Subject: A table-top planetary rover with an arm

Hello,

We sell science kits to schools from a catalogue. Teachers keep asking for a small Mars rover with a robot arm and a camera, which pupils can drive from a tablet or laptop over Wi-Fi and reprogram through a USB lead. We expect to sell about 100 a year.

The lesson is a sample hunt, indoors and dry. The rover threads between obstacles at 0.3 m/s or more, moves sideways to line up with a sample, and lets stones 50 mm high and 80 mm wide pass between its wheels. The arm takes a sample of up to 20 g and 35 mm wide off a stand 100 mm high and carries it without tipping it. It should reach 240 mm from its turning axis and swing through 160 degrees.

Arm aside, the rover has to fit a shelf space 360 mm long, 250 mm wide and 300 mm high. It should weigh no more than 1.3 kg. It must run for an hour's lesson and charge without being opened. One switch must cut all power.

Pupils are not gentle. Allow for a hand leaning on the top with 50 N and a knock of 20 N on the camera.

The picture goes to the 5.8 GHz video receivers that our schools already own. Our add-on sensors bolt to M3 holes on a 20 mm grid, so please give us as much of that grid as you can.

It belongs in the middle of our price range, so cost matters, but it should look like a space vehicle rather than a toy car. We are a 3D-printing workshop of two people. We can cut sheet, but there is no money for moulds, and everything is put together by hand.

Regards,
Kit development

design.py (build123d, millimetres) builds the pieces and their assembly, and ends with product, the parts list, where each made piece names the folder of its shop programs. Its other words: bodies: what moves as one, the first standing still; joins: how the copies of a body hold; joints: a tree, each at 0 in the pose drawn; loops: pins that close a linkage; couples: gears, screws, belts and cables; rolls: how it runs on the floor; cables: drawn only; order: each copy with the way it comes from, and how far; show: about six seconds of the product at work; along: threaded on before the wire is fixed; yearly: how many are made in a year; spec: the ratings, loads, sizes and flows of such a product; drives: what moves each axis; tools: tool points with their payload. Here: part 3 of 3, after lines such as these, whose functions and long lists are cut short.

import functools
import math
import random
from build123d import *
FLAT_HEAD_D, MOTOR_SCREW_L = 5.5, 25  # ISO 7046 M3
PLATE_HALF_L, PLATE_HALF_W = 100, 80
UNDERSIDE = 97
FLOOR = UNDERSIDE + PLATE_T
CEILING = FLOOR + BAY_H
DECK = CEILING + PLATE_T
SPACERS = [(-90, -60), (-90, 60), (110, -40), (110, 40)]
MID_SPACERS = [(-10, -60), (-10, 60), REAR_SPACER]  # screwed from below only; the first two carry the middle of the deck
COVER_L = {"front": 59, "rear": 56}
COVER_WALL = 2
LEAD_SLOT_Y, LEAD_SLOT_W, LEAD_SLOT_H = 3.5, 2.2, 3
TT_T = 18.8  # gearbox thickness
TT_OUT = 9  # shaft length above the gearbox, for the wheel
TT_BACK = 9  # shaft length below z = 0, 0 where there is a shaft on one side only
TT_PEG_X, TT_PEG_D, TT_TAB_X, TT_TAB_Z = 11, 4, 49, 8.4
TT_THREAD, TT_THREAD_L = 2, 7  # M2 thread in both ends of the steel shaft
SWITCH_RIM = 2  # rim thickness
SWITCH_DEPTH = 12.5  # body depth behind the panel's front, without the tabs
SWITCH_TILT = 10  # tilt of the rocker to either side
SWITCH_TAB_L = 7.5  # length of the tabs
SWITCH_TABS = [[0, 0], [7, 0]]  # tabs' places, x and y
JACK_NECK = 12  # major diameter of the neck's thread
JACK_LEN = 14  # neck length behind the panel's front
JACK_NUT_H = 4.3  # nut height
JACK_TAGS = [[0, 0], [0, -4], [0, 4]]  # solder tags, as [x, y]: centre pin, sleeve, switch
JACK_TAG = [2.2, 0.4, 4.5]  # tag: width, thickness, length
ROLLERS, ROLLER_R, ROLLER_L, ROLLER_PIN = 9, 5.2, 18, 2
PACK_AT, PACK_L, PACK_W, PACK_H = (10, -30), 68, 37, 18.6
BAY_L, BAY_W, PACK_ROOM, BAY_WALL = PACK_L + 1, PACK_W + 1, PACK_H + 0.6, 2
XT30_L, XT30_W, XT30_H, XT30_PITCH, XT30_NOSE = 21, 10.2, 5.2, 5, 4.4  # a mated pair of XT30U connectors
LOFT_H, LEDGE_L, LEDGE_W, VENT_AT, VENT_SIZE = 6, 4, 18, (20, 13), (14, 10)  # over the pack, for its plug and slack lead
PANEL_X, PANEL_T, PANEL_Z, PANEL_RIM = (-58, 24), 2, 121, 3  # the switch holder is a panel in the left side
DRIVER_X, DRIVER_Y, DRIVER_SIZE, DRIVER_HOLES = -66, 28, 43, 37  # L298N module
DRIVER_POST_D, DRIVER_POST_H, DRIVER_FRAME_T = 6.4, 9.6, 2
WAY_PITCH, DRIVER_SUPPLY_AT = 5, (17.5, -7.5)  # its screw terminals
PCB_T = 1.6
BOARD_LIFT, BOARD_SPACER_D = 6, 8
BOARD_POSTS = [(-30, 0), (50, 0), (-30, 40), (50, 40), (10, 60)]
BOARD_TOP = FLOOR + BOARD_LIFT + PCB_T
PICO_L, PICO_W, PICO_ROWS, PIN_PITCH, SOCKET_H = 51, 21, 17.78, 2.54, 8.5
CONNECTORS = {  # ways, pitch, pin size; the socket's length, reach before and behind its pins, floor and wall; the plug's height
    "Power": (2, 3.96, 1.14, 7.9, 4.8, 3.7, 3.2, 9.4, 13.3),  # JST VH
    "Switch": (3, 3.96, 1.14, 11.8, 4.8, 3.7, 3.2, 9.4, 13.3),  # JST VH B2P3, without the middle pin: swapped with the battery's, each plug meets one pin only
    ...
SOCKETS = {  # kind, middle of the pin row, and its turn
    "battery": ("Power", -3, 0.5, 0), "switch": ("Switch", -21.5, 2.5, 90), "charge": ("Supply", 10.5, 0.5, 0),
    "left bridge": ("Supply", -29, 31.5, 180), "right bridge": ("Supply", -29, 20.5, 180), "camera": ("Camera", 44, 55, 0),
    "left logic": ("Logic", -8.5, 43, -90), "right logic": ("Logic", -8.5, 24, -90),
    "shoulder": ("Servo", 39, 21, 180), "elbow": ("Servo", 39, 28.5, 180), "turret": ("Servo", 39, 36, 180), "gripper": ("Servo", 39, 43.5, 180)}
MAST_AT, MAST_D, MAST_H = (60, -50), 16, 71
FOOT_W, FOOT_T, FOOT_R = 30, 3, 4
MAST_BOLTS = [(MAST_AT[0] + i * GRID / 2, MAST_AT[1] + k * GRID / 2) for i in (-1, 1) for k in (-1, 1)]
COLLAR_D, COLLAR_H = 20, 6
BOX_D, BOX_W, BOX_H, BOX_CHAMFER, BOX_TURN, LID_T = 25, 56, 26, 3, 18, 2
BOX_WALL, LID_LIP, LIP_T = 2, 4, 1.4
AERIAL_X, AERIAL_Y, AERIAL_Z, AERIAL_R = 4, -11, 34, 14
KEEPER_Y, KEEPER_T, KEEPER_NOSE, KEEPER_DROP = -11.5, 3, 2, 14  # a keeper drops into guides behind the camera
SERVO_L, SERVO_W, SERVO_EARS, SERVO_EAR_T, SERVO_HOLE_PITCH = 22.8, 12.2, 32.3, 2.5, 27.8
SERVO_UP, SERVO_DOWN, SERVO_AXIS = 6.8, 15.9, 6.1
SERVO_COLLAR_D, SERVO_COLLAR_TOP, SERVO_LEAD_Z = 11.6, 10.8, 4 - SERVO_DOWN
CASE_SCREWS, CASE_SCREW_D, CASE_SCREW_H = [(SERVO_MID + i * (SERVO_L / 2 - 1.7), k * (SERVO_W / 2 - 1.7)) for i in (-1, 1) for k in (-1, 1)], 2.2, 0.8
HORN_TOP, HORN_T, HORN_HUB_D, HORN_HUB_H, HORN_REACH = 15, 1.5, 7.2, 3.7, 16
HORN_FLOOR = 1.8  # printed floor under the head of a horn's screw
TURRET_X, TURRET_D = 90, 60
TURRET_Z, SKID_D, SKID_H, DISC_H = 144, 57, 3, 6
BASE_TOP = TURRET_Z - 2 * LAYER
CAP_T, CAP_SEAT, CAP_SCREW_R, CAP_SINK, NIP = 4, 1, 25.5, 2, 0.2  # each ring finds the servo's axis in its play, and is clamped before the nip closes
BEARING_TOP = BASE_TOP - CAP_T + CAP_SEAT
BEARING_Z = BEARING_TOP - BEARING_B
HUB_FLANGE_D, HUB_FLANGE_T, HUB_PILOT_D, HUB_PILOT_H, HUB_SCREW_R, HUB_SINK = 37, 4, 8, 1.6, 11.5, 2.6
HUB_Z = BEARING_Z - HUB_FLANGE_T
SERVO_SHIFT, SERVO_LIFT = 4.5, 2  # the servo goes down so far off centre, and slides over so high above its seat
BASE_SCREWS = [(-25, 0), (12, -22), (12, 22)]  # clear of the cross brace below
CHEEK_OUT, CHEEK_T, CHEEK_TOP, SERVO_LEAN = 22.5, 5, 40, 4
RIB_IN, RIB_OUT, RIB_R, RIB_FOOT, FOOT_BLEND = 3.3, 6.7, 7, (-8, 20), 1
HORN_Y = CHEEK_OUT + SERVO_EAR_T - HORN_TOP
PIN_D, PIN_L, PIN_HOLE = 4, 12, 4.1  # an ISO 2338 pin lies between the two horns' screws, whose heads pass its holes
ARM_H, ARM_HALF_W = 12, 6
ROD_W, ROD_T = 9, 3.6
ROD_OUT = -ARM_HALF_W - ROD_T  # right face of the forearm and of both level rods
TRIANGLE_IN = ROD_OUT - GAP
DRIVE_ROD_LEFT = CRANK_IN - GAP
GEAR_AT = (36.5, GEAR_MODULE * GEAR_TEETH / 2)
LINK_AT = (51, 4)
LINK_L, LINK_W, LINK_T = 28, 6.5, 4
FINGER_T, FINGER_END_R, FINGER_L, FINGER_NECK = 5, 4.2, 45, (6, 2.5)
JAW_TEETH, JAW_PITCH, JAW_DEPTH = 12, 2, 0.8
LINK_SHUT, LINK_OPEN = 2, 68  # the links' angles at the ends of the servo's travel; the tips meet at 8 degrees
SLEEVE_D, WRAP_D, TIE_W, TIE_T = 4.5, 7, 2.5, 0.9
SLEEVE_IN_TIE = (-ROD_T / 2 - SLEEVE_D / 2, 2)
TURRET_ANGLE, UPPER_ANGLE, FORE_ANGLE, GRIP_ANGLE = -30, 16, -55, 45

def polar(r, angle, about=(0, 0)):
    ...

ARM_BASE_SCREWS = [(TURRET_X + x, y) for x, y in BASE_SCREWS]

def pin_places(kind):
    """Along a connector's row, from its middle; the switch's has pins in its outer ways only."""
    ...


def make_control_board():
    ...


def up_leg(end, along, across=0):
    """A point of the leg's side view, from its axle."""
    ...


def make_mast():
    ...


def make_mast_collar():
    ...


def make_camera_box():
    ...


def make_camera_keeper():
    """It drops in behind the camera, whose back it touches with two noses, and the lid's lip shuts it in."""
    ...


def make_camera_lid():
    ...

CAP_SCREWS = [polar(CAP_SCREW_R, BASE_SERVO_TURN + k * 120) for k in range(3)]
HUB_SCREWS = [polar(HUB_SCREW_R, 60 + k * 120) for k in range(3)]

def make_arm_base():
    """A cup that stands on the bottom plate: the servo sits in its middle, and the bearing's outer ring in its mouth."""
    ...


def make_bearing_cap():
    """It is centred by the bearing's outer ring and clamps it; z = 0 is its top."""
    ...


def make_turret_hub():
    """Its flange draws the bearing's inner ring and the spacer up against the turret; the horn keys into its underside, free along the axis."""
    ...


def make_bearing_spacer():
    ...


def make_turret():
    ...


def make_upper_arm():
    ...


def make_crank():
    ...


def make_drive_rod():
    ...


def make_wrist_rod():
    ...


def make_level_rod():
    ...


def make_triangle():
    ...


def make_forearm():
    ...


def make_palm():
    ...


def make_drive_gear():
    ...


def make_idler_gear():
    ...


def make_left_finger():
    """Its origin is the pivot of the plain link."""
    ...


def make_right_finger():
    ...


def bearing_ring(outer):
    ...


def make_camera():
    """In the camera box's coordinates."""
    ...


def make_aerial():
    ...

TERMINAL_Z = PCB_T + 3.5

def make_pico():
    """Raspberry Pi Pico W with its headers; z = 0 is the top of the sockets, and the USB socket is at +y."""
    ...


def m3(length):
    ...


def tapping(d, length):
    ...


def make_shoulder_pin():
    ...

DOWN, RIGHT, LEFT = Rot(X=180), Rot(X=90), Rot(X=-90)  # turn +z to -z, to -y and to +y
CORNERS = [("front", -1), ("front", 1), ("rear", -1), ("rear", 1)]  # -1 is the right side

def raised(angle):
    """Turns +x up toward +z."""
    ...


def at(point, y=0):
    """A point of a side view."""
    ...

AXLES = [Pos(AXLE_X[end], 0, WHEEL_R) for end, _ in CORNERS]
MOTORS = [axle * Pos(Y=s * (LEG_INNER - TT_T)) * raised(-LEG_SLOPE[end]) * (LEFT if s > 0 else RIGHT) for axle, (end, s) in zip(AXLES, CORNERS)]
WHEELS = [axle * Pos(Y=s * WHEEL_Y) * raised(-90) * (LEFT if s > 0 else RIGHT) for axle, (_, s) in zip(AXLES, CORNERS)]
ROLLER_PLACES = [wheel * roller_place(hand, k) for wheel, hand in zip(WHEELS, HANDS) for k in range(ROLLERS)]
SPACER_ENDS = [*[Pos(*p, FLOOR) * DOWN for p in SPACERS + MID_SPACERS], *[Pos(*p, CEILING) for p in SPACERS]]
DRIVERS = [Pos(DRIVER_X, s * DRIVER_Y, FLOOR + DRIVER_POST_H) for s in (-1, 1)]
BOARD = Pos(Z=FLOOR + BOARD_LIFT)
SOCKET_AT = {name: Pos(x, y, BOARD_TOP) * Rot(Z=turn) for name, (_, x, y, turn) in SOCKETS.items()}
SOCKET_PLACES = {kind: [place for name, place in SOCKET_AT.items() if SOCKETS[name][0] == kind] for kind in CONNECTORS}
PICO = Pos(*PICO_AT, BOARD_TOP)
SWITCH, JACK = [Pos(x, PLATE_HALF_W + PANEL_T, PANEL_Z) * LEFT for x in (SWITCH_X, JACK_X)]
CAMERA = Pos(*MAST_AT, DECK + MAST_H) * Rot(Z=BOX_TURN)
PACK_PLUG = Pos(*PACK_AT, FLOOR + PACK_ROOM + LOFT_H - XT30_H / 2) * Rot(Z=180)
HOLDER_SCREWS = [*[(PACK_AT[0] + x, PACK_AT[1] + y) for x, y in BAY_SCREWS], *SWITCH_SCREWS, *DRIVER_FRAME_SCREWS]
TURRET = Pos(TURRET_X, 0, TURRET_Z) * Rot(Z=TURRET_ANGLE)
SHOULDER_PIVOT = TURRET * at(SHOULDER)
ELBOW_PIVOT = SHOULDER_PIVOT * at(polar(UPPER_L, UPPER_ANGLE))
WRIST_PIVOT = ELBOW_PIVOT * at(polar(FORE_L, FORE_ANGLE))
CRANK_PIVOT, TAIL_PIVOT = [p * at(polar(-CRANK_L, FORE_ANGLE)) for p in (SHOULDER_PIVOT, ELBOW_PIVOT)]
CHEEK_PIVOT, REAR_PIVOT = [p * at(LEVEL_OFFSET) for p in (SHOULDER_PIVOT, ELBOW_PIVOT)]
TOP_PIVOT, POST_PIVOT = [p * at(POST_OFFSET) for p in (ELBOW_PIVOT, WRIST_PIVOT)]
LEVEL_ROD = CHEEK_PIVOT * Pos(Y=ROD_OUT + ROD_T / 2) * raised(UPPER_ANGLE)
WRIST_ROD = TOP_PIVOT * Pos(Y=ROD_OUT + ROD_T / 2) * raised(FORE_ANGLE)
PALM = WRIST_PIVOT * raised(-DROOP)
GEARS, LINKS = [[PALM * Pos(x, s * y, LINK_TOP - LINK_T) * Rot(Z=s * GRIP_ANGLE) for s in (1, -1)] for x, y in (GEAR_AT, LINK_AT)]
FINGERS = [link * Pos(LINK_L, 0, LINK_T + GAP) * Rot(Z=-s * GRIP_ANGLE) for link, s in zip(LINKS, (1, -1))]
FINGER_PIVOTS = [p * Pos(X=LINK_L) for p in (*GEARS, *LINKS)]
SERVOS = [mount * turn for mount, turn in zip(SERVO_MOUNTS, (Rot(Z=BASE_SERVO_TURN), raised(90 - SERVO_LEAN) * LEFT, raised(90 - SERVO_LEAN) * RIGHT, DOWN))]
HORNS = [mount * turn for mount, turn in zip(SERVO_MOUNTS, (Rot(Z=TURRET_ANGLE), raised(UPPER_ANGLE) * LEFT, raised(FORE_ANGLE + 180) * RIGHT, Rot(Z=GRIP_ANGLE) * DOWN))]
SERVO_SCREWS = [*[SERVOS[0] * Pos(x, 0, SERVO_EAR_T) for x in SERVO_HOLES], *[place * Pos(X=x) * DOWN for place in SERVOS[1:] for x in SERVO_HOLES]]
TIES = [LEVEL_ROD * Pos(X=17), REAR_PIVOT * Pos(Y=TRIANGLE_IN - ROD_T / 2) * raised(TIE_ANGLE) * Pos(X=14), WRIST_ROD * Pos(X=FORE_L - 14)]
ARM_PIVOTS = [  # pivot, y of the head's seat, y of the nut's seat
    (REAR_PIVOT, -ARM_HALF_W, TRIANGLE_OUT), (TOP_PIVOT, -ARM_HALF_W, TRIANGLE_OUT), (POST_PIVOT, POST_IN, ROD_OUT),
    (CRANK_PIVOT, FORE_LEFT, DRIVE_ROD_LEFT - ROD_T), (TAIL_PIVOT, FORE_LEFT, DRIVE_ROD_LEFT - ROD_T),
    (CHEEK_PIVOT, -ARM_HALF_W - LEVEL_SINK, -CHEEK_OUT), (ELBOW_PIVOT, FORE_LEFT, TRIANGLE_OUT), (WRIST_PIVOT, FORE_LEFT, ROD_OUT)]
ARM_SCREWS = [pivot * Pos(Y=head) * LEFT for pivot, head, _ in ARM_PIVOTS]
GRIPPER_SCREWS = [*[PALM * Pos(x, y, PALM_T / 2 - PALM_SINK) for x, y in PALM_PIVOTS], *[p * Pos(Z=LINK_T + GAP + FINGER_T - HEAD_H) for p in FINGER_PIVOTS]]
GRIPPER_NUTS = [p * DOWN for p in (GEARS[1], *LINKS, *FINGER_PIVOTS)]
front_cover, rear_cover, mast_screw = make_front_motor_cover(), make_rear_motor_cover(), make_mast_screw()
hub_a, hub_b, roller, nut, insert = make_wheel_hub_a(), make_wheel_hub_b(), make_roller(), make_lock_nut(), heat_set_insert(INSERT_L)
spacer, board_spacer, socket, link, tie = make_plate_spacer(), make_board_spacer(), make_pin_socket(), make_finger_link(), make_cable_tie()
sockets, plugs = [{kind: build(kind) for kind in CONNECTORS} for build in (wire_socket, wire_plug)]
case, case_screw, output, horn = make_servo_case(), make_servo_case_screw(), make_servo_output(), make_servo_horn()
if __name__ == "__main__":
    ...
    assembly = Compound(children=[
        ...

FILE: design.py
        *[Pos(*p, FLOOR) * board_spacer for p in BOARD_POSTS],  # Board spacer
        *[Pos(*p, FLOOR + BOARD_LIFT) * insert for p in BOARD_POSTS],  # Board insert
        BOARD * make_control_board(),  # Control board-1
        *[PICO * Pos(X=s * PICO_ROWS / 2) * Rot(Z=90) * socket for s in (-1, 1)],  # Pin socket
        PICO * Pos(Z=SOCKET_H) * make_pico(),  # Pico W-1
        *[place * sockets["Power"] for place in SOCKET_PLACES["Power"]],  # Power socket
        *[place * plugs["Power"] for place in SOCKET_PLACES["Power"]],  # Power plug
        *[place * sockets["Switch"] for place in SOCKET_PLACES["Switch"]],  # Switch socket
        *[place * plugs["Switch"] for place in SOCKET_PLACES["Switch"]],  # Switch plug
        *[place * sockets["Supply"] for place in SOCKET_PLACES["Supply"]],  # Supply socket
        *[place * plugs["Supply"] for place in SOCKET_PLACES["Supply"]],  # Supply plug
        *[place * sockets["Camera"] for place in SOCKET_PLACES["Camera"]],  # Camera socket
        *[place * plugs["Camera"] for place in SOCKET_PLACES["Camera"]],  # Camera plug
        *[place * sockets["Logic"] for place in SOCKET_PLACES["Logic"]],  # Logic socket
        *[place * plugs["Logic"] for place in SOCKET_PLACES["Logic"]],  # Logic plug
        *[place * sockets["Servo"] for place in SOCKET_PLACES["Servo"]],  # Servo socket
        *[place * plugs["Servo"] for place in SOCKET_PLACES["Servo"]],  # Servo plug
        *[Pos(*p, BOARD_TOP) * m3(16) for p in BOARD_POSTS],  # Board screw
        *[Pos(*p, UNDERSIDE) * DOWN * nut for p in BOARD_POSTS],  # Board nut
        Pos(*MAST_AT, DECK) * make_mast(),  # Mast-1
        *[Pos(*p, DECK + FOOT_T) * mast_screw for p in MAST_BOLTS],  # Mast screw
        *[Pos(*p, CEILING) * DOWN * nut for p in MAST_BOLTS],  # Mast nut
        CAMERA * Pos(Z=-COLLAR_H) * make_mast_collar(),  # Mast collar-1
        CAMERA * make_camera_box(),  # Camera box-1
        CAMERA * Pos(Z=BOX_H) * make_camera_lid(),  # Camera lid-1
        CAMERA * make_camera(),  # Camera-1
        CAMERA * Pos(Y=KEEPER_Y) * make_camera_keeper(),  # Camera keeper-1
        CAMERA * Pos(AERIAL_X, AERIAL_Y, AERIAL_Z) * make_aerial(),  # Aerial-1
        Pos(TURRET_X, 0, FLOOR) * make_arm_base(),  # Arm base-1
        *[Pos(*p, UNDERSIDE) * DOWN * tapping(2.9, 9.5) for p in ARM_BASE_SCREWS],  # Base screw
        Pos(TURRET_X, 0, BEARING_Z) * bearing_ring(outer=True),  # Bearing outer ring-1
        Pos(TURRET_X, 0, BEARING_Z) * bearing_ring(outer=False),  # Bearing inner ring-1
        Pos(TURRET_X, 0, BASE_TOP) * make_bearing_cap(),  # Bearing cap-1
        *[Pos(TURRET_X + x, y, BASE_TOP - CAP_SINK) * tapping(2, 7) for x, y in CAP_SCREWS],  # Cap screw
        Pos(TURRET_X, 0, BEARING_TOP) * make_bearing_spacer(),  # Bearing spacer-1
        TURRET * Pos(Z=HUB_Z - TURRET_Z) * make_turret_hub(),  # Turret hub-1
        TURRET * make_turret(),  # Turret-1
        *[TURRET * Pos(*p, DISC_H - HUB_SINK) * tapping(2.9, 9.5) for p in HUB_SCREWS],  # Hub screw
        *[place * case for place in SERVOS],  # Servo case
        *[place * Pos(x, y, CASE_SCREW_H - SERVO_DOWN) * DOWN * case_screw for place in SERVOS for x, y in CASE_SCREWS],  # Servo case screw
        *[place * output for place in HORNS],  # Servo output
        *[place * horn for place in HORNS],  # Servo horn
        *[place * tapping(2, 7) for place in SERVO_SCREWS],  # Servo screw
        HORNS[0] * Pos(Z=HORN_TOP) * tapping(2, 5),  # Turret horn screw-1
        *[place * Pos(Z=HORN_TOP + HORN_FLOOR) * tapping(2, 7) for place in HORNS[1:]],  # Horn screw
        SHOULDER_PIVOT * Pos(Y=PIN_L / 2) * RIGHT * make_shoulder_pin(),  # Shoulder pin-1
        SHOULDER_PIVOT * raised(UPPER_ANGLE) * make_upper_arm(),  # Upper arm-1
        SHOULDER_PIVOT * raised(FORE_ANGLE + 180) * make_crank(),  # Crank-1
        CRANK_PIVOT * Pos(Y=DRIVE_ROD_LEFT - ROD_T / 2) * raised(UPPER_ANGLE) * make_drive_rod(),  # Drive rod-1
        LEVEL_ROD * make_level_rod(),  # Level rod-1
        ELBOW_PIVOT * make_triangle(),  # Triangle-1
        ELBOW_PIVOT * raised(FORE_ANGLE) * make_forearm(),  # Forearm-1
        WRIST_ROD * make_wrist_rod(),  # Wrist rod-1
        PALM * make_palm(),  # Palm-1
        GEARS[0] * make_drive_gear(),  # Drive gear-1
        GEARS[1] * make_idler_gear(),  # Idler gear-1
        *[place * link for place in LINKS],  # Finger link
        FINGERS[0] * make_left_finger(),  # Left finger-1
        FINGERS[1] * make_right_finger(),  # Right finger-1
        *[place * m3(12) for place in ARM_SCREWS[:5]],  # Rod screw
        ARM_SCREWS[5] * m3(20),  # Cheek screw-1
        ARM_SCREWS[6] * m3(30),  # Elbow screw-1
        ARM_SCREWS[7] * m3(25),  # Wrist screw-1
        *[pivot * Pos(Y=seat) * RIGHT * nut for pivot, _, seat in ARM_PIVOTS],  # Arm nut
        *[place * m3(12) for place in GRIPPER_SCREWS],  # Gripper screw
        *[place * nut for place in GRIPPER_NUTS],  # Gripper nut
        *[place * tie for place in TIES],  # Cable tie
    ])

# ---------------------------------------------------------------- product

def xyz(place, *point):
    return [round(v, 3) + 0 for v in (place * Pos(*(point or (0, 0, 0)))).position]


def way(place, *vector):
    return [round(v, 5) + 0 for v in (place * Pos(*vector)).position - place.position]


def copies(name, *numbers):
    return [f"{name}-{n}" for n in numbers]


def first(name, count):
    return copies(name, *range(1, count + 1))


def put(names, direction, travel):
    return {"put": names if isinstance(names, list) else [names], "from": list(direction), "travel": travel}


def hinge(name, on, moves, place, axis, span=None, **more):
    return {"name": name, "type": "hinge", "on": on, "moves": moves, "at": xyz(place), "axis": axis, **({"range": span} if span else {}), **more}


def cable(d, finish, *points):
    """Each point is (body, place) or (body, place, direction); a missing direction follows the neighbours."""
    through = []
    for k, (body, point, *given) in enumerate(points):
        before, after = Vector(*points[max(k - 1, 0)][1]), Vector(*points[min(k + 1, len(points) - 1)][1])
        steps = [v.normalized() for v in (Vector(*point) - before, after - Vector(*point)) if v.length]
        heading = Vector(*given[0]) if given else sum(steps, Vector())
        through.append([body, [round(v, 2) for v in point], [round(v, 3) for v in heading.normalized()]])
    return {"d": d, "finish": finish, "through": through}


UP, BELOW = (0, 0, 1), (0, 0, -1)
ARM_RIGHT, ARM_LEFT, ARM_AHEAD = way(TURRET, 0, -1, 0), way(TURRET, 0, 1, 0), way(TURRET, 1, 0, 0)
PALM_UP, PALM_DOWN = way(PALM, 0, 0, 1), way(PALM, 0, 0, -1)
WHEEL_NAMES = ["front right wheel", "front left wheel", "rear right wheel", "rear left wheel"]
LEGS = ["Front right leg-1", "Front left leg-1", "Rear right leg-1", "Rear left leg-1"]
POSTS = len(SPACERS + MID_SPACERS)
COVERS = [*first("Front motor cover", 2), *first("Rear motor cover", 2)]
HUBS = ["Wheel hub A-1", "Wheel hub B-1", "Wheel hub B-2", "Wheel hub A-2"]
WHEEL_ROLLERS = [copies("Roller", *range(ROLLERS * k + 1, ROLLERS * (k + 1) + 1)) for k in range(4)]
TT_MOTOR = "TT gear motor 1:48, 3-6 V, 200 rpm, 0.08 N m and 1 A stalled, steel shaft on both sides with M2 threads in its ends"
MECANUM = "mecanum wheel 60 mm, 9 rollers, for TT shaft (set of two left and two right)"
SERVO = "hobby servo micro 9 g, plastic gears, 0.18 N m at 6 V"
BRIDGE = "dual H-bridge module L298N, 2 x 2 A, with heat sink"
ROCKER = "rectangular rocker switch 21 x 15, cut-out 19.2 x 13, 1-pole, 10 A"
JACK_UNIT = "DC barrel socket, panel 5.5 x 2.5, M12, 24 V 5 A"
BEARING = "ball bearing 6806 ZZ, 30 x 42 x 7, 2.9 kN"
FPV_CAMERA = "camera with 5.8 GHz 25 mW video transmitter and cloverleaf aerial, 5 V 0.25 A"
CONNECTOR_TYPES = {"Power": "JST VH connector, 2-way, 3.96 mm pitch, 10 A", "Supply": "JST XH connector, 2-way, 2.5 mm pitch, 3 A",
                   "Switch": "JST VH connector, 3-way with the middle way empty, 7.92 mm pitch, 10 A",
                   "Camera": "JST XH connector, 3-way with the middle way empty, 2.5 mm pitch, 3 A",
                   "Logic": "JST XH connector, 6-way, 2.5 mm pitch, 3 A", "Servo": "Molex KK 254 connector, 3-way, 2.54 mm pitch, 4 A"}
SOCKET_COPIES, PLUG_COPIES = [[copy for kind, places in SOCKET_PLACES.items() for copy in first(f"{kind} {half}", len(places))] for half in ("socket", "plug")]
NEAR_HEAT = ["Front right leg", "Front left leg", "Rear right leg", "Rear left leg", "Front motor cover", "Rear motor cover", "Driver holder",
             "Camera box", "Camera lid", "Camera keeper", "Arm base", "Turret", "Palm"]
PRINTED = ["Plate spacer", "Cross brace", "Battery holder", "Battery flap", "Switch holder", "Board spacer", "Mast", "Mast collar",
           "Bearing cap", "Bearing spacer", "Turret hub", "Upper arm", "Crank", "Drive rod", "Level rod", "Triangle", "Forearm", "Wrist rod",
           "Drive gear", "Idler gear", "Finger link", "Left finger", "Right finger"]
FASTENERS = {"Spacer insert": "INSERT M3x5", "Spacer screw": "ISO7045 M3x8", "Leg screw": "ISO7045 M3x12", "Leg nut": "ISO10511 M3",
             "Brace insert": "INSERT M3x5", "Brace screw": "ISO7045 M3x10", "Leg insert": "INSERT M3x4", "Wheel screw": "ISO7045 M2x8",
             "Flap insert": "INSERT M3x5", "Flap screw": "ISO7045 M3x10", "Driver screw": "TAPPING 2.9x9.5", "Holder screw": "TAPPING 2.9x9.5",
             "Board insert": "INSERT M3x5", "Board screw": "ISO7045 M3x16", "Board nut": "ISO10511 M3", "Mast screw": "ISO4762 M3x12", "Mast nut": "ISO10511 M3",
             "Base screw": "TAPPING 2.9x9.5", "Cap screw": "TAPPING 2x7", "Hub screw": "TAPPING 2.9x9.5", "Turret horn screw": "TAPPING 2x5",
             "Servo screw": "TAPPING 2x7", "Horn screw": "TAPPING 2x7", "Shoulder pin": "ISO2338 4x12", "Rod screw": "ISO7045 M3x12",
             "Cheek screw": "ISO7045 M3x20", "Elbow screw": "ISO7045 M3x30", "Wrist screw": "ISO7045 M3x25", "Arm nut": "ISO10511 M3",
             "Gripper screw": "ISO7045 M3x12", "Gripper nut": "ISO10511 M3"}


def made(name, material, finish):
    return {"folder": name.lower().replace(" ", "_"), "material": material, "finish": finish}


def bought(what, material, finish, grams, **more):
    return {"bought": what, "material": material, "finish": finish, "grams": grams, **more}


pieces = {
    **{name: made(name, "PLA", "white plastic") for name in PRINTED},
    **{name: made(name, "PETG", "white plastic") for name in NEAR_HEAT},
    **{name: {"bought": size} for name, size in FASTENERS.items()},
    "Bottom plate": made("Bottom plate", "ABS", "white plastic"),
    "Deck": made("Deck", "ABS", "white plastic"),
    "Side skirt": bought("mirror foil tape, metallised PET 0.025 x 45, 0.7 m off the roll", "PET", "chrome", 1.1, flexible=True),
    "Control board": made("Control board", "FR4", "green plastic"),

    "Gearbox": bought(TT_MOTOR, "abs", "yellow plastic", 11),
    "Motor": bought(TT_MOTOR, "zinc steel", "zinc steel", 17),
    "Motor strap": bought(TT_MOTOR, "pc", "clear", 0.4, flexible=True),
    "Motor shaft": bought(TT_MOTOR, "zinc steel", "zinc steel", 5.6,
                          threads=[{"male": False, "d": TT_THREAD, "pitch": 0.4, "from": [0, 0, low], "to": [0, 0, low + TT_THREAD_L]}
                                   for low in (TT_T + TT_OUT - TT_THREAD_L, -TT_BACK)]),
    "Motor screw": bought("countersunk screw ISO 7046 M3x25, cross recess, with nylon locking patch", "zinc steel", "zinc steel", 1.2,
                          threads=[{"male": True, "d": 3, "pitch": 0.5, "from": [0, 0, -2], "to": [0, 0, -MOTOR_SCREW_L]}]),
    "Wheel hub A": bought(MECANUM, "abs", "#f2b010 plastic", 21),
    "Wheel hub B": bought(MECANUM, "abs", "#f2b010 plastic", 21),
    "Roller": bought(MECANUM, "TPU", "black rubber", 1.8),
    "Servo case": bought(SERVO, "pc", "#1428a0 plastic", 8.3),
    "Servo case screw": bought(SERVO, "zinc steel", "zinc steel", 0.02),
    "Servo output": bought(SERVO, "pom", "white plastic", 0.4),
    "Servo horn": bought("servo horn, single arm, 20 teeth", "pom", "white plastic", 0.3),
    "Bearing outer ring": bought(BEARING, "bearing steel", "ground steel", 14.8),
    "Bearing inner ring": bought(BEARING, "bearing steel", "ground steel", 10.2),
    "Battery pack": bought("lithium-ion pack 2 x 18650, 7.4 V 2600 mAh, 8 A, with protection board, thermistor and leads", "lithium-ion cells in pvc sleeve", "blue plastic", 98),
    "Pack plug": bought("XT30U connector, female, 2-pole, 15 A", "pa66", "yellow plastic", 0.9),
    "Pack socket": bought("XT30U connector, male, 2-pole, 15 A", "pa66", "yellow plastic", 0.9),
    "Switch housing": bought(ROCKER, "pa66", "black plastic", 3),
    "Switch rocker": bought(ROCKER, "pa66", "black plastic", 1),
    "Charge socket": bought(JACK_UNIT, "pa6", "black plastic", 2.01, threads=[{"male": True, "d": JACK_NECK, "pitch": 1, "from": [0, 0, -JACK_LEN], "to": [0, 0, 0]}]),
    "Charge socket contacts": bought(JACK_UNIT, "brass", "nickel", 0.55),
    "Charge socket nut": bought(JACK_UNIT, "brass", "nickel", 2.07,
                                threads=[{"male": False, "d": JACK_NECK, "pitch": 1, "from": [0, 0, -PANEL_T - JACK_NUT_H], "to": [0, 0, -PANEL_T]}]),
    "Driver board": bought(BRIDGE, "FR4", "red plastic", 6),
    "Driver heat sink": bought(BRIDGE, "aluminium", "black paint", 15),
    "Motor terminal": bought(BRIDGE, "pa66", "blue plastic", 1.4),
    "Supply terminal": bought(BRIDGE, "pa66", "blue plastic", 2),
    "Pin socket": bought("socket strip for 20 square pins 0.64, 2.54 mm pitch, 8.5 mm high, 3 A", "pbt", "black plastic", 1.5),
    **{f"{kind} socket": bought(f"{what}: upright header", "pa66", "white plastic", 0.4) for kind, what in CONNECTOR_TYPES.items()},
    **{f"{kind} plug": bought(f"{what}: crimp housing with contacts", "pa66", "white plastic", 0.4) for kind, what in CONNECTOR_TYPES.items()},
    "Pico W": bought("Raspberry Pi Pico WH controller module, 5 V 0.1 A", "FR4", "green plastic", 6),
    "Camera": bought(FPV_CAMERA, "FR4", "black plastic", 4.2),
    "Aerial": bought(FPV_CAMERA, "tinned copper", "nickel", 0.6),
    "Cable tie": bought("cable tie 2.5 x 100, nylon, 80 N", "pa66", "black plastic", 0.15, flexible=True),
}

SERVO_PARTS = [[f"Servo case-{k + 1}", *copies("Servo case screw", *range(4 * k + 1, 4 * k + 5))] for k in range(4)]
OUTPUT_PARTS = [[f"Servo output-{n}", f"Servo horn-{n}", its_screw] for n, its_screw in enumerate(["Turret horn screw-1", *first("Horn screw", 3)], 1)]
bodies = {
    "frame": ["Bottom plate-1"],
    **{name: [HUBS[k], f"Motor shaft-{k + 1}", f"Wheel screw-{k + 1}"] for k, name in enumerate(WHEEL_NAMES)},
    **{f"roller {n}": [f"Roller-{n}"] for n in range(1, 4 * ROLLERS + 1)},
    "rocker": ["Switch rocker-1"],
    "turret": ["Turret-1", "Turret hub-1", "Bearing inner ring-1", "Bearing spacer-1", *first("Hub screw", 3), *OUTPUT_PARTS[0],
               *SERVO_PARTS[1], *SERVO_PARTS[2], *copies("Servo screw", 3, 4, 5, 6), "Shoulder pin-1", "Cheek screw-1", "Arm nut-6"],
    "upper arm": ["Upper arm-1", *OUTPUT_PARTS[1]],
    "crank": ["Crank-1", *OUTPUT_PARTS[2], "Rod screw-4", "Arm nut-4"],
    "drive rod": ["Drive rod-1"],
    "level rod": ["Level rod-1", "Cable tie-1"],
    "triangle": ["Triangle-1", "Cable tie-2", *first("Rod screw", 2), *first("Arm nut", 2)],
    "forearm": ["Forearm-1", "Rod screw-5", "Elbow screw-1", "Wrist screw-1", *copies("Arm nut", 5, 7, 8)],
    "wrist rod": ["Wrist rod-1", "Cable tie-3"],
    "palm": ["Palm-1", *SERVO_PARTS[3], *copies("Servo screw", 7, 8), "Rod screw-3", "Arm nut-3", *first("Gripper screw", 3), *first("Gripper nut", 3)],
    "drive gear": ["Drive gear-1", *OUTPUT_PARTS[3]],
    "idler gear": ["Idler gear-1"],
    "left link": ["Finger link-1"],
    "right link": ["Finger link-2"],
    "left finger": ["Left finger-1", *copies("Gripper screw", 4, 6), *copies("Gripper nut", 4, 6)],
    "right finger": ["Right finger-1", *copies("Gripper screw", 5, 7), *copies("Gripper nut", 5, 7)],
}

joints = [
    *[hinge(name, "frame", name, WHEELS[k], [0, 1, 0]) for k, name in enumerate(WHEEL_NAMES)],
    *[hinge(f"roller {k + 1}", WHEEL_NAMES[k // ROLLERS], f"roller {k + 1}", place, way(place, 0, 0, 1)) for k, place in enumerate(ROLLER_PLACES)],
    hinge("switch", "frame", "rocker", SWITCH * Pos(Z=SWITCH_RIM / 2), way(SWITCH, 0, 1, 0), [0, 2 * SWITCH_TILT], holds_by=["Switch housing-1", "Switch rocker-1"]),
    # The controller must also keep the forearm 25 to 155 degrees under the upper arm, and the arm off the deck and the camera box;
    # only each axis' own range is listed
    hinge("turret", "frame", "turret", TURRET, [0, 0, 1], [-45, 135]),
    hinge("shoulder", "turret", "upper arm", SHOULDER_PIVOT, ARM_RIGHT, [-14, 84]),
    hinge("elbow", "turret", "crank", SHOULDER_PIVOT * Pos(Y=HORN_Y), ARM_RIGHT, [-13, 67], after={"shoulder": 30}),
    hinge("forearm", "upper arm", "forearm", ELBOW_PIVOT, ARM_RIGHT),
    hinge("drive rod", "crank", "drive rod", CRANK_PIVOT * Pos(Y=DRIVE_ROD_LEFT), ARM_RIGHT),
    hinge("level rod", "turret", "level rod", LEVEL_ROD, ARM_RIGHT),
    hinge("triangle", "upper arm", "triangle", ELBOW_PIVOT * Pos(Y=TRIANGLE_IN), ARM_RIGHT),
    hinge("wrist", "forearm", "palm", WRIST_PIVOT, ARM_RIGHT),
    hinge("wrist rod", "triangle", "wrist rod", WRIST_ROD, ARM_RIGHT),
    # The last 6 degrees of shutting take up the play of gears and pivots and squeeze a thin piece
    hinge("grip", "palm", "drive gear", GEARS[0], PALM_UP, [LINK_SHUT - GRIP_ANGLE, LINK_OPEN - GRIP_ANGLE]),
    hinge("idler gear", "palm", "idler gear", GEARS[1], PALM_UP),
    hinge("left link", "palm", "left link", LINKS[0], PALM_UP),
    hinge("right link", "palm", "right link", LINKS[1], PALM_UP),
    hinge("left finger", "drive gear", "left finger", FINGER_PIVOTS[0] * Pos(Z=LINK_T), PALM_UP),
    hinge("right finger", "idler gear", "right finger", FINGER_PIVOTS[1] * Pos(Z=LINK_T), PALM_UP),
]

loops = [
    {"between": ["drive rod", "forearm"], "at": xyz(TAIL_PIVOT, 0, DRIVE_ROD_LEFT, 0), "axis": ARM_RIGHT},
    {"between": ["level rod", "triangle"], "at": xyz(REAR_PIVOT, 0, ROD_OUT, 0), "axis": ARM_RIGHT},
    {"between": ["wrist rod", "palm"], "at": xyz(POST_PIVOT, 0, -ARM_HALF_W, 0), "axis": ARM_RIGHT},
    {"between": ["left link", "left finger"], "at": xyz(FINGERS[0]), "axis": PALM_UP},
    {"between": ["right link", "right finger"], "at": xyz(FINGERS[1]), "axis": PALM_UP},
]


def leg_steps(k):
    s, n = CORNERS[k][1], k + 1
    inboard, outboard = (0, -s, 0), (0, s, 0)
    return {"group": f"leg {n}", "steps": [
        {"put": [LEGS[k]]},
        put(copies("Leg insert", 2 * n - 1, 2 * n), outboard, 8),
        put([f"Gearbox-{n}", f"Motor-{n}", f"Motor strap-{n}", f"Motor shaft-{n}"], inboard, 30),
        put(COVERS[k], inboard, 35),
        put(copies("Motor screw", 2 * n - 1, 2 * n), inboard, 30),
        put([HUBS[k], *WHEEL_ROLLERS[k]], outboard, 20),
        put(f"Wheel screw-{n}", outboard, 35)]}


def spacer_steps(n):
    top = [put(f"Spacer insert-{POSTS + n}", UP, 8)] if n <= len(SPACERS) else []
    return {"group": f"spacer {n}", "steps": [{"put": [f"Plate spacer-{n}"]}, put(f"Spacer insert-{n}", BELOW, 8), *top]}


def servo_unit(n):
    return [*SERVO_PARTS[n - 1], f"Servo output-{n}"]


def pivot_steps(screw_name, n):
    return [put(screw_name, ARM_LEFT, 34), put(f"Arm nut-{n}", ARM_RIGHT, 10)]


ARM_OUT = way(SHOULDER_PIVOT * raised(UPPER_ANGLE), 1, 0, 0)
BOARD_NUMBERS = range(1, len(BOARD_POSTS) + 1)

# Deck and arm are finished on the bench, and their leads are passed down through the deck. Both are held 70 mm over the open body while
# the plugs go in, which the leads' loops allow, and are then lowered together. Charging and programming need nothing opened.
order = [
    *[leg_steps(k) for k in range(4)],
    {"group": "brace", "steps": [{"put": ["Cross brace-1"]}, put("Brace insert-1", (0, -1, 0), 8), put("Brace insert-2", (0, 1, 0), 8)]},
    *[spacer_steps(n) for n in range(1, POSTS + 1)],
    *[{"group": f"board spacer {n}", "steps": [{"put": [f"Board spacer-{n}"]}, put(f"Board insert-{n}", UP, 8)]} for n in BOARD_NUMBERS],
    {"group": "battery bay", "steps": [{"put": ["Battery holder-1"]}, put(first("Flap insert", 2), BELOW, 8)]},
    {"group": "switch panel", "steps": [
        {"put": ["Switch holder-1"]}, put(["Switch housing-1", "Switch rocker-1"], (0, 1, 0), 30),
        put(["Charge socket-1", "Charge socket contacts-1"], (0, 1, 0), 25), put("Charge socket nut-1", (0, -1, 0), 20)]},
    {"group": "controller", "steps": [
        {"put": ["Control board-1"]}, put([*first("Pin socket", 2), *SOCKET_COPIES], UP, 10),
        *[put(f"@board spacer {n}", BELOW, 10) for n in BOARD_NUMBERS], put(first("Board screw", len(BOARD_POSTS)), UP, 30)]},
    {"group": "pack's plug", "steps": [{"put": ["Pack socket-1"]}, put("Pack plug-1", (1, 0, 0), 8)]},
    {"group": "camera head", "steps": [
        {"put": ["Camera box-1"]},
        {"put": ["Camera-1", "Aerial-1"], "path": [way(CAMERA, -5, 0, 0), [0, 0, 30]]},
        {"put": ["Camera keeper-1"], "path": [[0, 0, KEEPER_DROP], way(CAMERA, 0, 28, 0), [0, 0, 15]]},
        {"put": ["Camera lid-1"], "path": [[0, 0, LID_LIP + 0.3], way(CAMERA, -30, 0, 0)]},
        put("Mast collar-1", BELOW, 10)]},
    {"group": "deck", "steps": [
        {"put": ["Deck-1"]}, put("Mast-1", UP, 10), put(first("Mast screw", 4), UP, 20), put(first("Mast nut", 4), BELOW, 10), put("@camera head", UP, 15)]},
    {"group": "hub", "steps": [{"put": ["Turret hub-1"]}, put(["Bearing outer ring-1", "Bearing inner ring-1"], UP, 15)]},
    {"group": "upper arm", "steps": [{"put": ["Upper arm-1"]}, put("Servo horn-2", ARM_RIGHT, 8)]},
    {"group": "elbow drive", "steps": [
        {"put": servo_unit(3)}, put("Servo horn-3", ARM_RIGHT, 8), put("Crank-1", ARM_RIGHT, 8), put("Horn screw-2", ARM_RIGHT, 15),
        put("Drive rod-1", ARM_RIGHT, 10), *pivot_steps("Rod screw-4", 4)]},
    {"group": "level rod", "steps": [{"put": ["Level rod-1"]}, put("Rod screw-1", ARM_LEFT, 15)]},
    {"group": "gripper", "steps": [
        {"put": ["Palm-1"]},
        put(servo_unit(4), PALM_UP, 20), put(copies("Servo screw", 7, 8), PALM_UP, 30), put("Servo horn-4", PALM_DOWN, 8),
        put("Drive gear-1", PALM_DOWN, 8), put("Horn screw-3", PALM_DOWN, 10),
        put(first("Gripper screw", 3), PALM_UP, 25), put("Idler gear-1", PALM_DOWN, 12), put(first("Finger link", 2), PALM_DOWN, 12), put(first("Gripper nut", 3), PALM_DOWN, 8),
        put(["Left finger-1", "Right finger-1"], PALM_UP, 15), put(copies("Gripper screw", 4, 5, 6, 7), PALM_UP, 20), put(copies("Gripper nut", 4, 5, 6, 7), PALM_DOWN, 8)]},
    {"group": "arm", "steps": [
        {"put": ["Arm base-1"]}, {"put": servo_unit(1), "path": [[0, 0, SERVO_LIFT], way(SERVOS[0], 0, SERVO_SHIFT, 0), [0, 0, 45]]},
        put(first("Servo screw", 2), UP, 35), put("Servo horn-1", UP, 15), put("Turret horn screw-1", UP, 25),
        put("@hub", UP, 15), put("Bearing spacer-1", UP, 10), put("Bearing cap-1", UP, 10), put(first("Cap screw", 3), UP, 15),
        put("Turret-1", UP, 10), put(first("Hub screw", 3), UP, 55),
        put("@upper arm", ARM_OUT, 40), put(servo_unit(2), ARM_RIGHT, 25), put(copies("Servo screw", 3, 4), ARM_RIGHT, 25),
        put("Horn screw-1", ARM_LEFT, 45), put("Shoulder pin-1", ARM_LEFT, 40),  # both by way of the left window and the ribs' bores
        {"put": ["@elbow drive"], "path": [way(TURRET, 0, RIB_OUT - RIB_IN, 0), way(TURRET * raised(-SERVO_LEAN), -45, 0, 0)]},
        put(copies("Servo screw", 5, 6), ARM_LEFT, 25),
        put("Forearm-1", ARM_OUT, 25), put("Elbow screw-1", ARM_LEFT, 34), *pivot_steps("Rod screw-5", 5),
        put("@level rod", UP, 25), *pivot_steps("Cheek screw-1", 6),
        put("Triangle-1", ARM_RIGHT, 12), put(copies("Arm nut", 1, 7), ARM_RIGHT, 10),
        put("@gripper", ARM_AHEAD, 25), *pivot_steps("Wrist screw-1", 8),
        put("Wrist rod-1", way(WRIST_ROD, 0, 0, 1), 15), *pivot_steps("Rod screw-2", 2), *pivot_steps("Rod screw-3", 3),
        {"put": first("Cable tie", 3), "in_place": "tied"}]},
    {"put": ["Bottom plate-1"]},
    *[put(f"@spacer {n}", UP, 20) for n in range(1, POSTS + 1)], put(first("Spacer screw", POSTS), BELOW, 15),
    put("@battery bay", UP, 20), put("@switch panel", (0, 1, 0), 25), put("Driver holder-1", UP, 20),
    put(first("Holder screw", len(HOLDER_SCREWS)), BELOW, 15),
    *[put([f"Driver board-{n}", f"Driver heat sink-{n}", *copies("Motor terminal", 2 * n - 1, 2 * n), f"Supply terminal-{n}"], UP, 20) for n in (1, 2)],
    put(first("Driver screw", 8), UP, 35),
    put("@leg 1", BELOW, 20), put("@brace", (0, 1, 0), 20), put("Brace screw-1", (0, -1, 0), 15),
    put("@leg 2", (0, 1, 0), 40), put("Brace screw-2", (0, 1, 0), 15), put("@leg 3", BELOW, 20), put("@leg 4", BELOW, 20),
    put(first("Leg screw", 8), UP, 30), put(first("Leg nut", 8), BELOW, 8),
    put("@controller", UP, 45), put(first("Board nut", len(BOARD_POSTS)), BELOW, 10), put("Pico W-1", UP, 12),
    put(PLUG_COPIES, UP, 12), put(["@deck", "@arm"], UP, 70),
    put(first("Base screw", len(BASE_SCREWS)), BELOW, 15), put(first("Spacer screw", len(SPACER_ENDS))[POSTS:], UP, 15),
    put("@pack's plug", BELOW, 35), put("Battery pack-1", BELOW, 35), put("Battery flap-1", BELOW, 10), put(first("Flap screw", 2), BELOW, 15),
    {"put": ["Side skirt-1"], "in_place": "wound"},
]

# Supply:
#   7.4 V, 6.5 A with every drive stalled: battery pack > XT30 plug > 7 A fuse on the control board, against a short on the board itself >
#     rocker switch in the left side, which is the stop and cuts every drive > the board's rails.
#   8.4 V, 1 A from a two-cell charger: socket beside the switch > 1.5 A resettable fuse > pack, with the switch off.
#   7.4 V, 2 A each: 2 A resettable fuse > left or right H-bridge module, which drops about 2 V and makes its own 5 V > 50 milliohm shunt;
#     each feeds its two motors (1 A stalled) by a red and a black lead. The Pico W reads both shunts, and stops a side that draws 0.8 A for 2 s.
#   6 V, 3 A: step-down converter on the board > four servos (0.65 A stalled) by their three-wire leads, with a 50 Hz pulse from the Pico W.
#   5 V, 2 A: second converter > Pico W and, through the mast, the camera.
#   Signals: six wires from the Pico W to each H-bridge, on PWM slices that no servo shares. Each servo reads its own potentiometer; there are no brakes.
AHEAD, ASTERN = (1, 0, 0), (-1, 0, 0)
WIRE_D, POWER_D, SERVO_WIRE_D = 1.6, 2, 1.1
RED, BLACK = "#b01020 plastic", "black plastic"
SERVO_COLOURS = ["#5a2d14 plastic", "#d02818 plastic", "#f08c14 plastic"]
MOUTH_Z = FLOOR + DRIVER_POST_H + TERMINAL_Z
ARCH_Z = CEILING - 8


def fixed(*points):
    return [("frame", p[:3], *p[3:]) for p in points]


def plug_top(name, contact):
    """Where the wire of a contact, counted from 0, leaves its plug."""
    kind = SOCKETS[name][0]
    *_, floor, _, height = CONNECTORS[kind]
    return xyz(SOCKET_AT[name], *pin_places(kind)[contact], floor + height - 1)


def on(body, place, point, direction=None):
    return (body, xyz(place, *point), *([way(place, *direction)] if direction else []))


def motor_lead(k, n):
    """From a solder tab up the leg, in a loop under the body, over the plate's rear edge and into its terminal."""
    (end, s), lane = CORNERS[k], 2 * n - 1
    across = s * lane * (1 if end == "rear" else -1)
    leg = lambda along, over, y: xyz(AXLES[k] * at(up_leg(end, along, over), s * y))
    sag = 72 + 3 * n if s < 0 else 85 + 2 * n
    inside_cover = [((-TT_TAB_X - 0.2, 0, TT_T / 2 - lane * TT_TAB_Z), (-1, 0.7 * across, 0))]
    if n:  # the far tab's lead climbs behind the motor, inside the strap
        inside_cover += [((-TT_TAB_X - 2, across * 7.5, 6.5), UP), ((-TT_TAB_X - 2, across * 7.5, 12.5), UP)]
    slot = [((x - COVER_L[end], across * LEAD_SLOT_Y, TT_T - LEAD_SLOT_H / 2), ASTERN) for x in (COVER_WALL, -1)]
    points = [on("frame", MOTORS[k], *p) for p in (*inside_cover, *slot)]
    if end == "front":
        entry, mouth_x, mouth_y = 34.5 - 3 * n, DRIVER_X + 3 - 2.5 * lane, DRIVER_Y + 21
        points += fixed(leg(80, -9 + lane, 67), (35, s * (63 + lane), 81 + 2 * n), (0, s * (60 + lane), 92), (-35, s * (44 + lane), 89), (-85, s * (entry - 4), sag))
        inside = fixed((-93, s * 44, FLOOR + 5 + lane), (-85, s * (53.5 - lane), MOUTH_Z - 1.5), (mouth_x - 7, s * (mouth_y + 7), MOUTH_Z, AHEAD), (mouth_x, s * mouth_y, MOUTH_Z, (0, -s, 0)))
        crossing = (1, 0.7 * s, 0)
    else:
        entry, mouth_x, mouth_y = 9 - 3 * n, DRIVER_X + 3 + 2.5 * lane, DRIVER_Y - 20
        points += fixed(leg(72, -2 + lane, 64 + lane), (-55 + lane, s * 47, 85), (-62, s * (30 + lane), 83), (-88, s * (entry + 5), sag))
        # between the rear spacer and the post of the bridge, one lead over the other
        inside = fixed((-87, s * 5.3, FLOOR + 7 - 3 * n, (1, -0.5 * s, 0.3)), (mouth_x - 7, s * (mouth_y - 7), MOUTH_Z, AHEAD), (mouth_x, s * mouth_y, MOUTH_Z, (0, s, 0)))
        crossing = AHEAD
    points += fixed((-PLATE_HALF_L - 7, s * (entry - 2 * abs(crossing[1])), FLOOR - 5, UP), (-PLATE_HALF_L, s * entry, FLOOR + 2.2, crossing))
    return cable(WIRE_D, (RED, BLACK)[n], *points, *inside)


def arch(d, finish, start, end, top=ARCH_Z):
    """Up from one plug, across under the deck and down into another."""
    run = Vector(end[0] - start[0], end[1] - start[1], 0)
    step = run.normalized() * min(10, run.length / 2)
    tops = [Vector(*start[:2], top) + step, Vector(*end[:2], top) - step][:1 + (run.length > 21)]
    return cable(d, finish, *fixed((*start, UP), *[(*p, tuple(run)) for p in tops], (*end, BELOW)))


def driver_supply(k, n):
    start, y = plug_top(("right bridge", "left bridge")[k], n), (2 * k - 1) * DRIVER_Y + DRIVER_SUPPLY_AT[1] + (n - 1) * WAY_PITCH
    turn_x = DRIVER_X + DRIVER_SIZE / 2 + 6
    return cable(WIRE_D, (RED, BLACK)[n], *fixed(
        (*start, UP), (*start[:2], ARCH_Z - 8, UP), ((start[0] + turn_x) / 2, (start[1] + y) / 2, ARCH_Z + 2 * n - 1, (turn_x - start[0], y - start[1], 0)),
        (turn_x, y, MOUTH_Z + 7, BELOW), (turn_x - 7, y, MOUTH_Z, ASTERN)))


def to_socket(name, start, contact, top=ARCH_Z):
    """From a point of the plan, across under the deck and down into a socket of the board."""
    end = plug_top(name, contact)
    run = (end[0] - start[0], end[1] - start[1], 0)
    return fixed(((start[0] + end[0]) / 2, (start[1] + end[1]) / 2, top, run), (*end, BELOW))


def slack_loop(down, up, bottom):
    """A hanging loop between two points of the plan; it pays the lead out as the turret turns."""
    middle, run, level = ((down[0] + up[0]) / 2, (down[1] + up[1]) / 2), (up[0] - down[0], up[1] - down[1], 0), bottom + math.dist(down, up) / 2
    return fixed((*down, level, BELOW), (*middle, bottom, run), (*up, level, UP))


def pack_lead(n):
    y = (0.5 - n) * XT30_PITCH
    return cable(POWER_D, (RED, BLACK)[n], ("frame", (PACK_AT[0] + 29, PACK_AT[1] - y, FLOOR + PACK_H), (-1, 0, 0.4)), on("frame", PACK_PLUG, (1 - XT30_L / 2, y, 0), AHEAD))


def battery_lead(n):
    """Folded in the loft, so that its plug follows the pack out through the flap."""
    y, lane, z = (n - 0.5) * XT30_PITCH, 16.4 - 2.4 * n, PACK_ROOM + LOFT_H - XT30_H / 2
    bay, vent = Pos(*PACK_AT, FLOOR), (PACK_AT[0] + VENT_AT[0], PACK_AT[1] + lane)
    fold = [((1 - XT30_L / 2, y, z), ASTERN), ((-16, y, z), ASTERN), ((-16 - (lane - y) / 2, (y + lane) / 2, z), (0, 1, 0)), ((-16, lane, z), AHEAD),
            ((VENT_AT[0] - 6.5, lane, z), AHEAD), ((VENT_AT[0], lane, z + 6.5), UP)]
    return cable(POWER_D, (RED, BLACK)[n], *[on("frame", bay, *p) for p in fold], *to_socket("battery", vent, n, ARCH_Z + 5))


def panel_lead(d, finish, place, tag, name, contact):
    """From a tag behind the switch panel, inboard over the board and down into its socket."""
    x, y, z = xyz(place, *tag)
    inboard, start = (0, -1, 0), (x + 3, y - 22)
    return cable(d, finish, *fixed((x, y, z, inboard), (*start, ARCH_Z - 4 + z - PANEL_Z, (0.2, -1, 0.3))), *to_socket(name, start, contact, ARCH_Z + (z - PANEL_Z) / 2))


def side_servo_lead(k, n):
    s, lane = 2 * k - 3, (n - 1) * SERVO_WIRE_D
    y = s * (CHEEK_OUT + SERVO_EAR_T - SERVO_LEAD_Z) + lane
    down, up = [polar(36.5 + lane, angle, (TURRET_X, 0)) for angle in ((216, 256) if s < 0 else (120, 150))]
    round_base = [polar(44, angle, (TURRET_X, 0)) for angle in (236, 205)] if s < 0 else []
    return cable(SERVO_WIRE_D, SERVO_COLOURS[n], on("turret", SERVOS[k], (SERVO_AXIS - 1, lane, SERVO_LEAD_Z), AHEAD),
                 on("turret", TURRET, (-4, y, CHEEK_TOP + 2 + lane), ASTERN), on("turret", TURRET, (-21 - 4 * (s > 0) - lane, y - 3 * s, 25), BELOW),
                 *fixed((*down, CEILING - 2, BELOW)), *slack_loop(down, up, FLOOR + 3), *fixed((*up, ARCH_Z - 7, UP)),
                 *fixed(*[(x, y, ARCH_Z + 2 + lane) for x, y in round_base]),
                 *to_socket(("shoulder", "elbow")[k - 1], [up, *round_base][-1], n, ARCH_Z + 3 + s + lane))


def service_loop(name, n, y, z):
    """A loop in the body's empty front left corner, then up and into the lead's socket."""
    lane = (n - 1) * SERVO_WIRE_D
    return [*fixed((80, y - 8, z + lane, (1, 0.5, 0)), (96, y + 5, z + 3 + lane, (0, 1, 0.2)), (78, y + 16, z + 9 + lane, (-1, 0, 0.3)), (58, y + 4, ARCH_Z - 3 + lane, (-1, -1, 0.5))),
            *to_socket(name, (58, y + 4), n, ARCH_Z + 2 + lane)]


def turret_servo_lead(n):
    lane = (n - 1) * SERVO_WIRE_D
    return cable(SERVO_WIRE_D, SERVO_COLOURS[n], *[on("frame", SERVOS[0], (x, lane, SERVO_LEAD_Z), AHEAD) for x in (SERVO_AXIS - 1, TURRET_D / 2 + 2)],
                 *fixed((67, 34, FLOOR + 5 + lane, (0.5, 1, 0))), *service_loop("turret", n, 48, FLOOR + 5))


def camera_lead(n):
    """Down the mast, through a hanging loop and along the front of the board."""
    lane = n * SERVO_WIRE_D
    down, up = (MAST_AT[0] + lane, MAST_AT[1]), (MAST_AT[0] + 16 + lane, MAST_AT[1] - 14)
    return cable(SERVO_WIRE_D, (RED, BLACK)[n], on("frame", CAMERA, (0.5, lane - 1, 4.5), BELOW), *fixed((*down, CEILING - 2, BELOW)), *slack_loop(down, up, FLOOR + 2),
                 *fixed((*up, ARCH_Z - 9, UP), (72 + lane, -50, ARCH_Z - 1, (-0.6, 1, 0)), (47 + lane, -20, ARCH_Z + 1, (-0.3, 1, 0))), *to_socket("camera", (47, 20), 2 * n, ARCH_Z - 2))


SLEEVE_SLOT = (*polar(36, 171, (TURRET_X, 0)), CEILING - 2)
SLEEVE_BEND, SLEEVE_END, SLEEVE_END_TURN = 17, (71, 50, FLOOR + 18), 30  # its tail lies loose under the deck, and pays out as turret and arm move
SLEEVE_WAY = [  # body, place, point and direction, from under the deck to the gripper
    ("frame", Pos(*SLEEVE_END) * Rot(Z=SLEEVE_END_TURN) * RIGHT, (0, 0, 0), ASTERN),
    ("frame", Pos(*SLEEVE_SLOT) * Rot(Z=90) * RIGHT, (SLEEVE_BEND, -SLEEVE_BEND, 0), ASTERN), ("frame", Pos(), SLEEVE_SLOT, UP),
    ("turret", TURRET, (-33, -13, 37), UP), ("turret", TURRET, (-18, -13, 53), AHEAD),
    ("level rod", TIES[0], (0, *SLEEVE_IN_TIE), AHEAD), ("level rod", LEVEL_ROD, (55, -9, -3), None), ("triangle", TIES[1], (0, *SLEEVE_IN_TIE), (1, 0, 0.35)),
    ("wrist rod", WRIST_ROD, (42, -9, 9), AHEAD), ("wrist rod", TIES[2], (0, *SLEEVE_IN_TIE), AHEAD), ("palm", PALM, (8, -11, 31), (1, 0.2, -0.1)),
    ("palm", PALM, (30, 5, 29), (1, 0.5, -0.1)), ("palm", PALM, (GEAR_AT[0] + SERVO_AXIS + 4, GEAR_AT[1], 24), (0.6, 0, -1))]


def gripper_lead(n):
    """One of three wires from the servo, through the sleeve and to the board."""
    lane = (n - 1) * SERVO_WIRE_D
    sleeve = [on(body, place * Pos(Y=lane), point, direction and tuple(-v for v in direction)) for body, place, point, direction in reversed(SLEEVE_WAY)]
    return cable(SERVO_WIRE_D, SERVO_COLOURS[n], on("palm", SERVOS[3], (SERVO_AXIS - 1, -lane, SERVO_LEAD_Z), AHEAD), *sleeve,
                 *service_loop("gripper", n, 54, FLOOR + 14)[1:])


cables = [
    *[motor_lead(k, n) for k in range(4) for n in (0, 1)],  # a knot inside the cover keeps pull off each solder tab; it is not drawn
    *[lead(n) for lead in (pack_lead, battery_lead) for n in (0, 1)],
    *[panel_lead(POWER_D, RED, SWITCH, (*SWITCH_TABS[n], -SWITCH_DEPTH - SWITCH_TAB_L), "switch", n) for n in (0, 1)],
    *[panel_lead(WIRE_D, (RED, BLACK)[n], JACK, (*JACK_TAGS[n], -JACK_LEN - JACK_TAG[2]), "charge", n) for n in (0, 1)],
    *[driver_supply(k, n) for k in (0, 1) for n in (0, 1)],
    *[arch(1, "grey plastic", plug_top(name, n), xyz(DRIVERS[k], 18, 7.5 + (2.5 - n) * PIN_PITCH, PCB_T + 8.5), ARCH_Z + 5)
      for k, name in enumerate(("right logic", "left logic")) for n in range(6)],
    *[turret_servo_lead(n) for n in range(3)],
    *[side_servo_lead(k, n) for k in (1, 2) for n in range(3)],
    cable(SLEEVE_D, "black rubber", *[on(*station) for station in SLEEVE_WAY]),  # braided sleeve
    cable(WRAP_D, "black rubber", *[on(*station) for station in SLEEVE_WAY[2:4]]),  # cloth tape round it, where it rubs in the deck's slot
    *[gripper_lead(n) for n in range(3)],  # the servo's own lead is lengthened by a splice in the sleeve, which is not drawn
    *[camera_lead(n) for n in (0, 1)],
]

product = {
    "name": "With mecanum wheels and arm",
    "yearly": 100,
    "pieces": pieces,
    "bodies": bodies,
    "joins": [
        ["Side skirt-1", "Deck-1", "glue"], ["Side skirt-1", "Bottom plate-1", "glue"],
        ["Mast collar-1", "Mast-1", "glue"], ["Mast collar-1", "Camera box-1", "glue"],  # epoxy
        ["Camera lid-1", "Camera box-1", "snap"], ["Switch housing-1", "Switch holder-1", "snap"],
        *[[f"Spacer insert-{n + 1}", f"Plate spacer-{n % POSTS + 1}", "press"] for n in range(len(SPACER_ENDS))],
        *[[f"Leg insert-{n + 1}", LEGS[n // 2], "press"] for n in range(8)],
        *[[f"Board insert-{n}", f"Board spacer-{n}", "press"] for n in BOARD_NUMBERS],
        *[[f"Brace insert-{n}", "Cross brace-1", "press"] for n in (1, 2)],
        *[[f"Flap insert-{n}", "Battery holder-1", "press"] for n in (1, 2)],
        *[[f"Pin socket-{n}", other, how] for n in (1, 2) for other, how in (("Control board-1", "solder"), ("Pico W-1", "press"))],
        *[[socket, other, how] for socket, plug in zip(SOCKET_COPIES, PLUG_COPIES) for other, how in (("Control board-1", "solder"), (plug, "press"))],
        ["Pack plug-1", "Pack socket-1", "press"],
        *[[f"Cable tie-{n}", other, "tie"] for n, other in ((1, "Level rod-1"), (2, "Triangle-1"), (3, "Wrist rod-1"))]],
    "joints": joints,
    "loops": loops,
    "couples": [{"follows": "idler gear", "drive": "grip", "ratio": -1, "between": ["Idler gear-1", "Drive gear-1"]}],
    "rolls": {"along": [1, 0, 0], "wheels": [[name, *WHEEL_ROLLERS[k]] for k, name in enumerate(WHEEL_NAMES)]},
    # Through the parallelograms, the stretched arm and its payload put 0.07 N m on the shoulder's servo and 0.06 N m on the elbow's.
    "drives": [
        *[{"joint": name, "by": [f"Gearbox-{k + 1}", f"Motor shaft-{k + 1}"], "rated": 0.02, "peak": 0.08, "speed": 1200, "brake": False} for k, name in enumerate(WHEEL_NAMES)],
        *[{"joint": name, "by": [f"Servo case-{k + 1}", f"Servo output-{k + 1}"], "rated": 0.09, "peak": 0.18, "speed": 600, "brake": False}
          for k, name in enumerate(("turret", "shoulder", "elbow", "grip"))]],
    "tools": [{"on": "Palm-1", "at": xyz(PALM, LINK_AT[0] + polar(LINK_L, GRIP_ANGLE)[0] + FINGER_L - JAW_TEETH * JAW_PITCH / 2, 0, -FINGER_T / 2), "payload_kg": 0.02}],
    "cables": cables,
    "order": order,
    "show": [
        {"move": {"shoulder": 40, "elbow": 25, "turret": 30, "grip": 10}, "seconds": 1},
        {"move": {"roll": 160}, "seconds": 1.5},
        {"move": {"shoulder": -5, "elbow": -8}, "seconds": 1},
        {"move": {"grip": -30}, "seconds": 0.5},
        {"move": {"shoulder": 55, "elbow": 40}, "seconds": 1},
        {"move": {"turret": 110}, "seconds": 1},
        {"move": {"grip": 10}, "seconds": 0.5}],
    "spec": {"grams": 1150, "volts": 7.4, "run_hours": 1,
             "loads": [{"on": "Deck-1", "newtons": 50, "way": [0, 0, -1], "at": [0, 0, DECK]},  # a hand that leans on the deck
                       {"on": "Camera box-1", "newtons": 20, "way": way(CAMERA, -1, 0, 0), "at": xyz(CAMERA, BOX_D / 2, 10, BOX_H / 2)}]},  # a knock
}
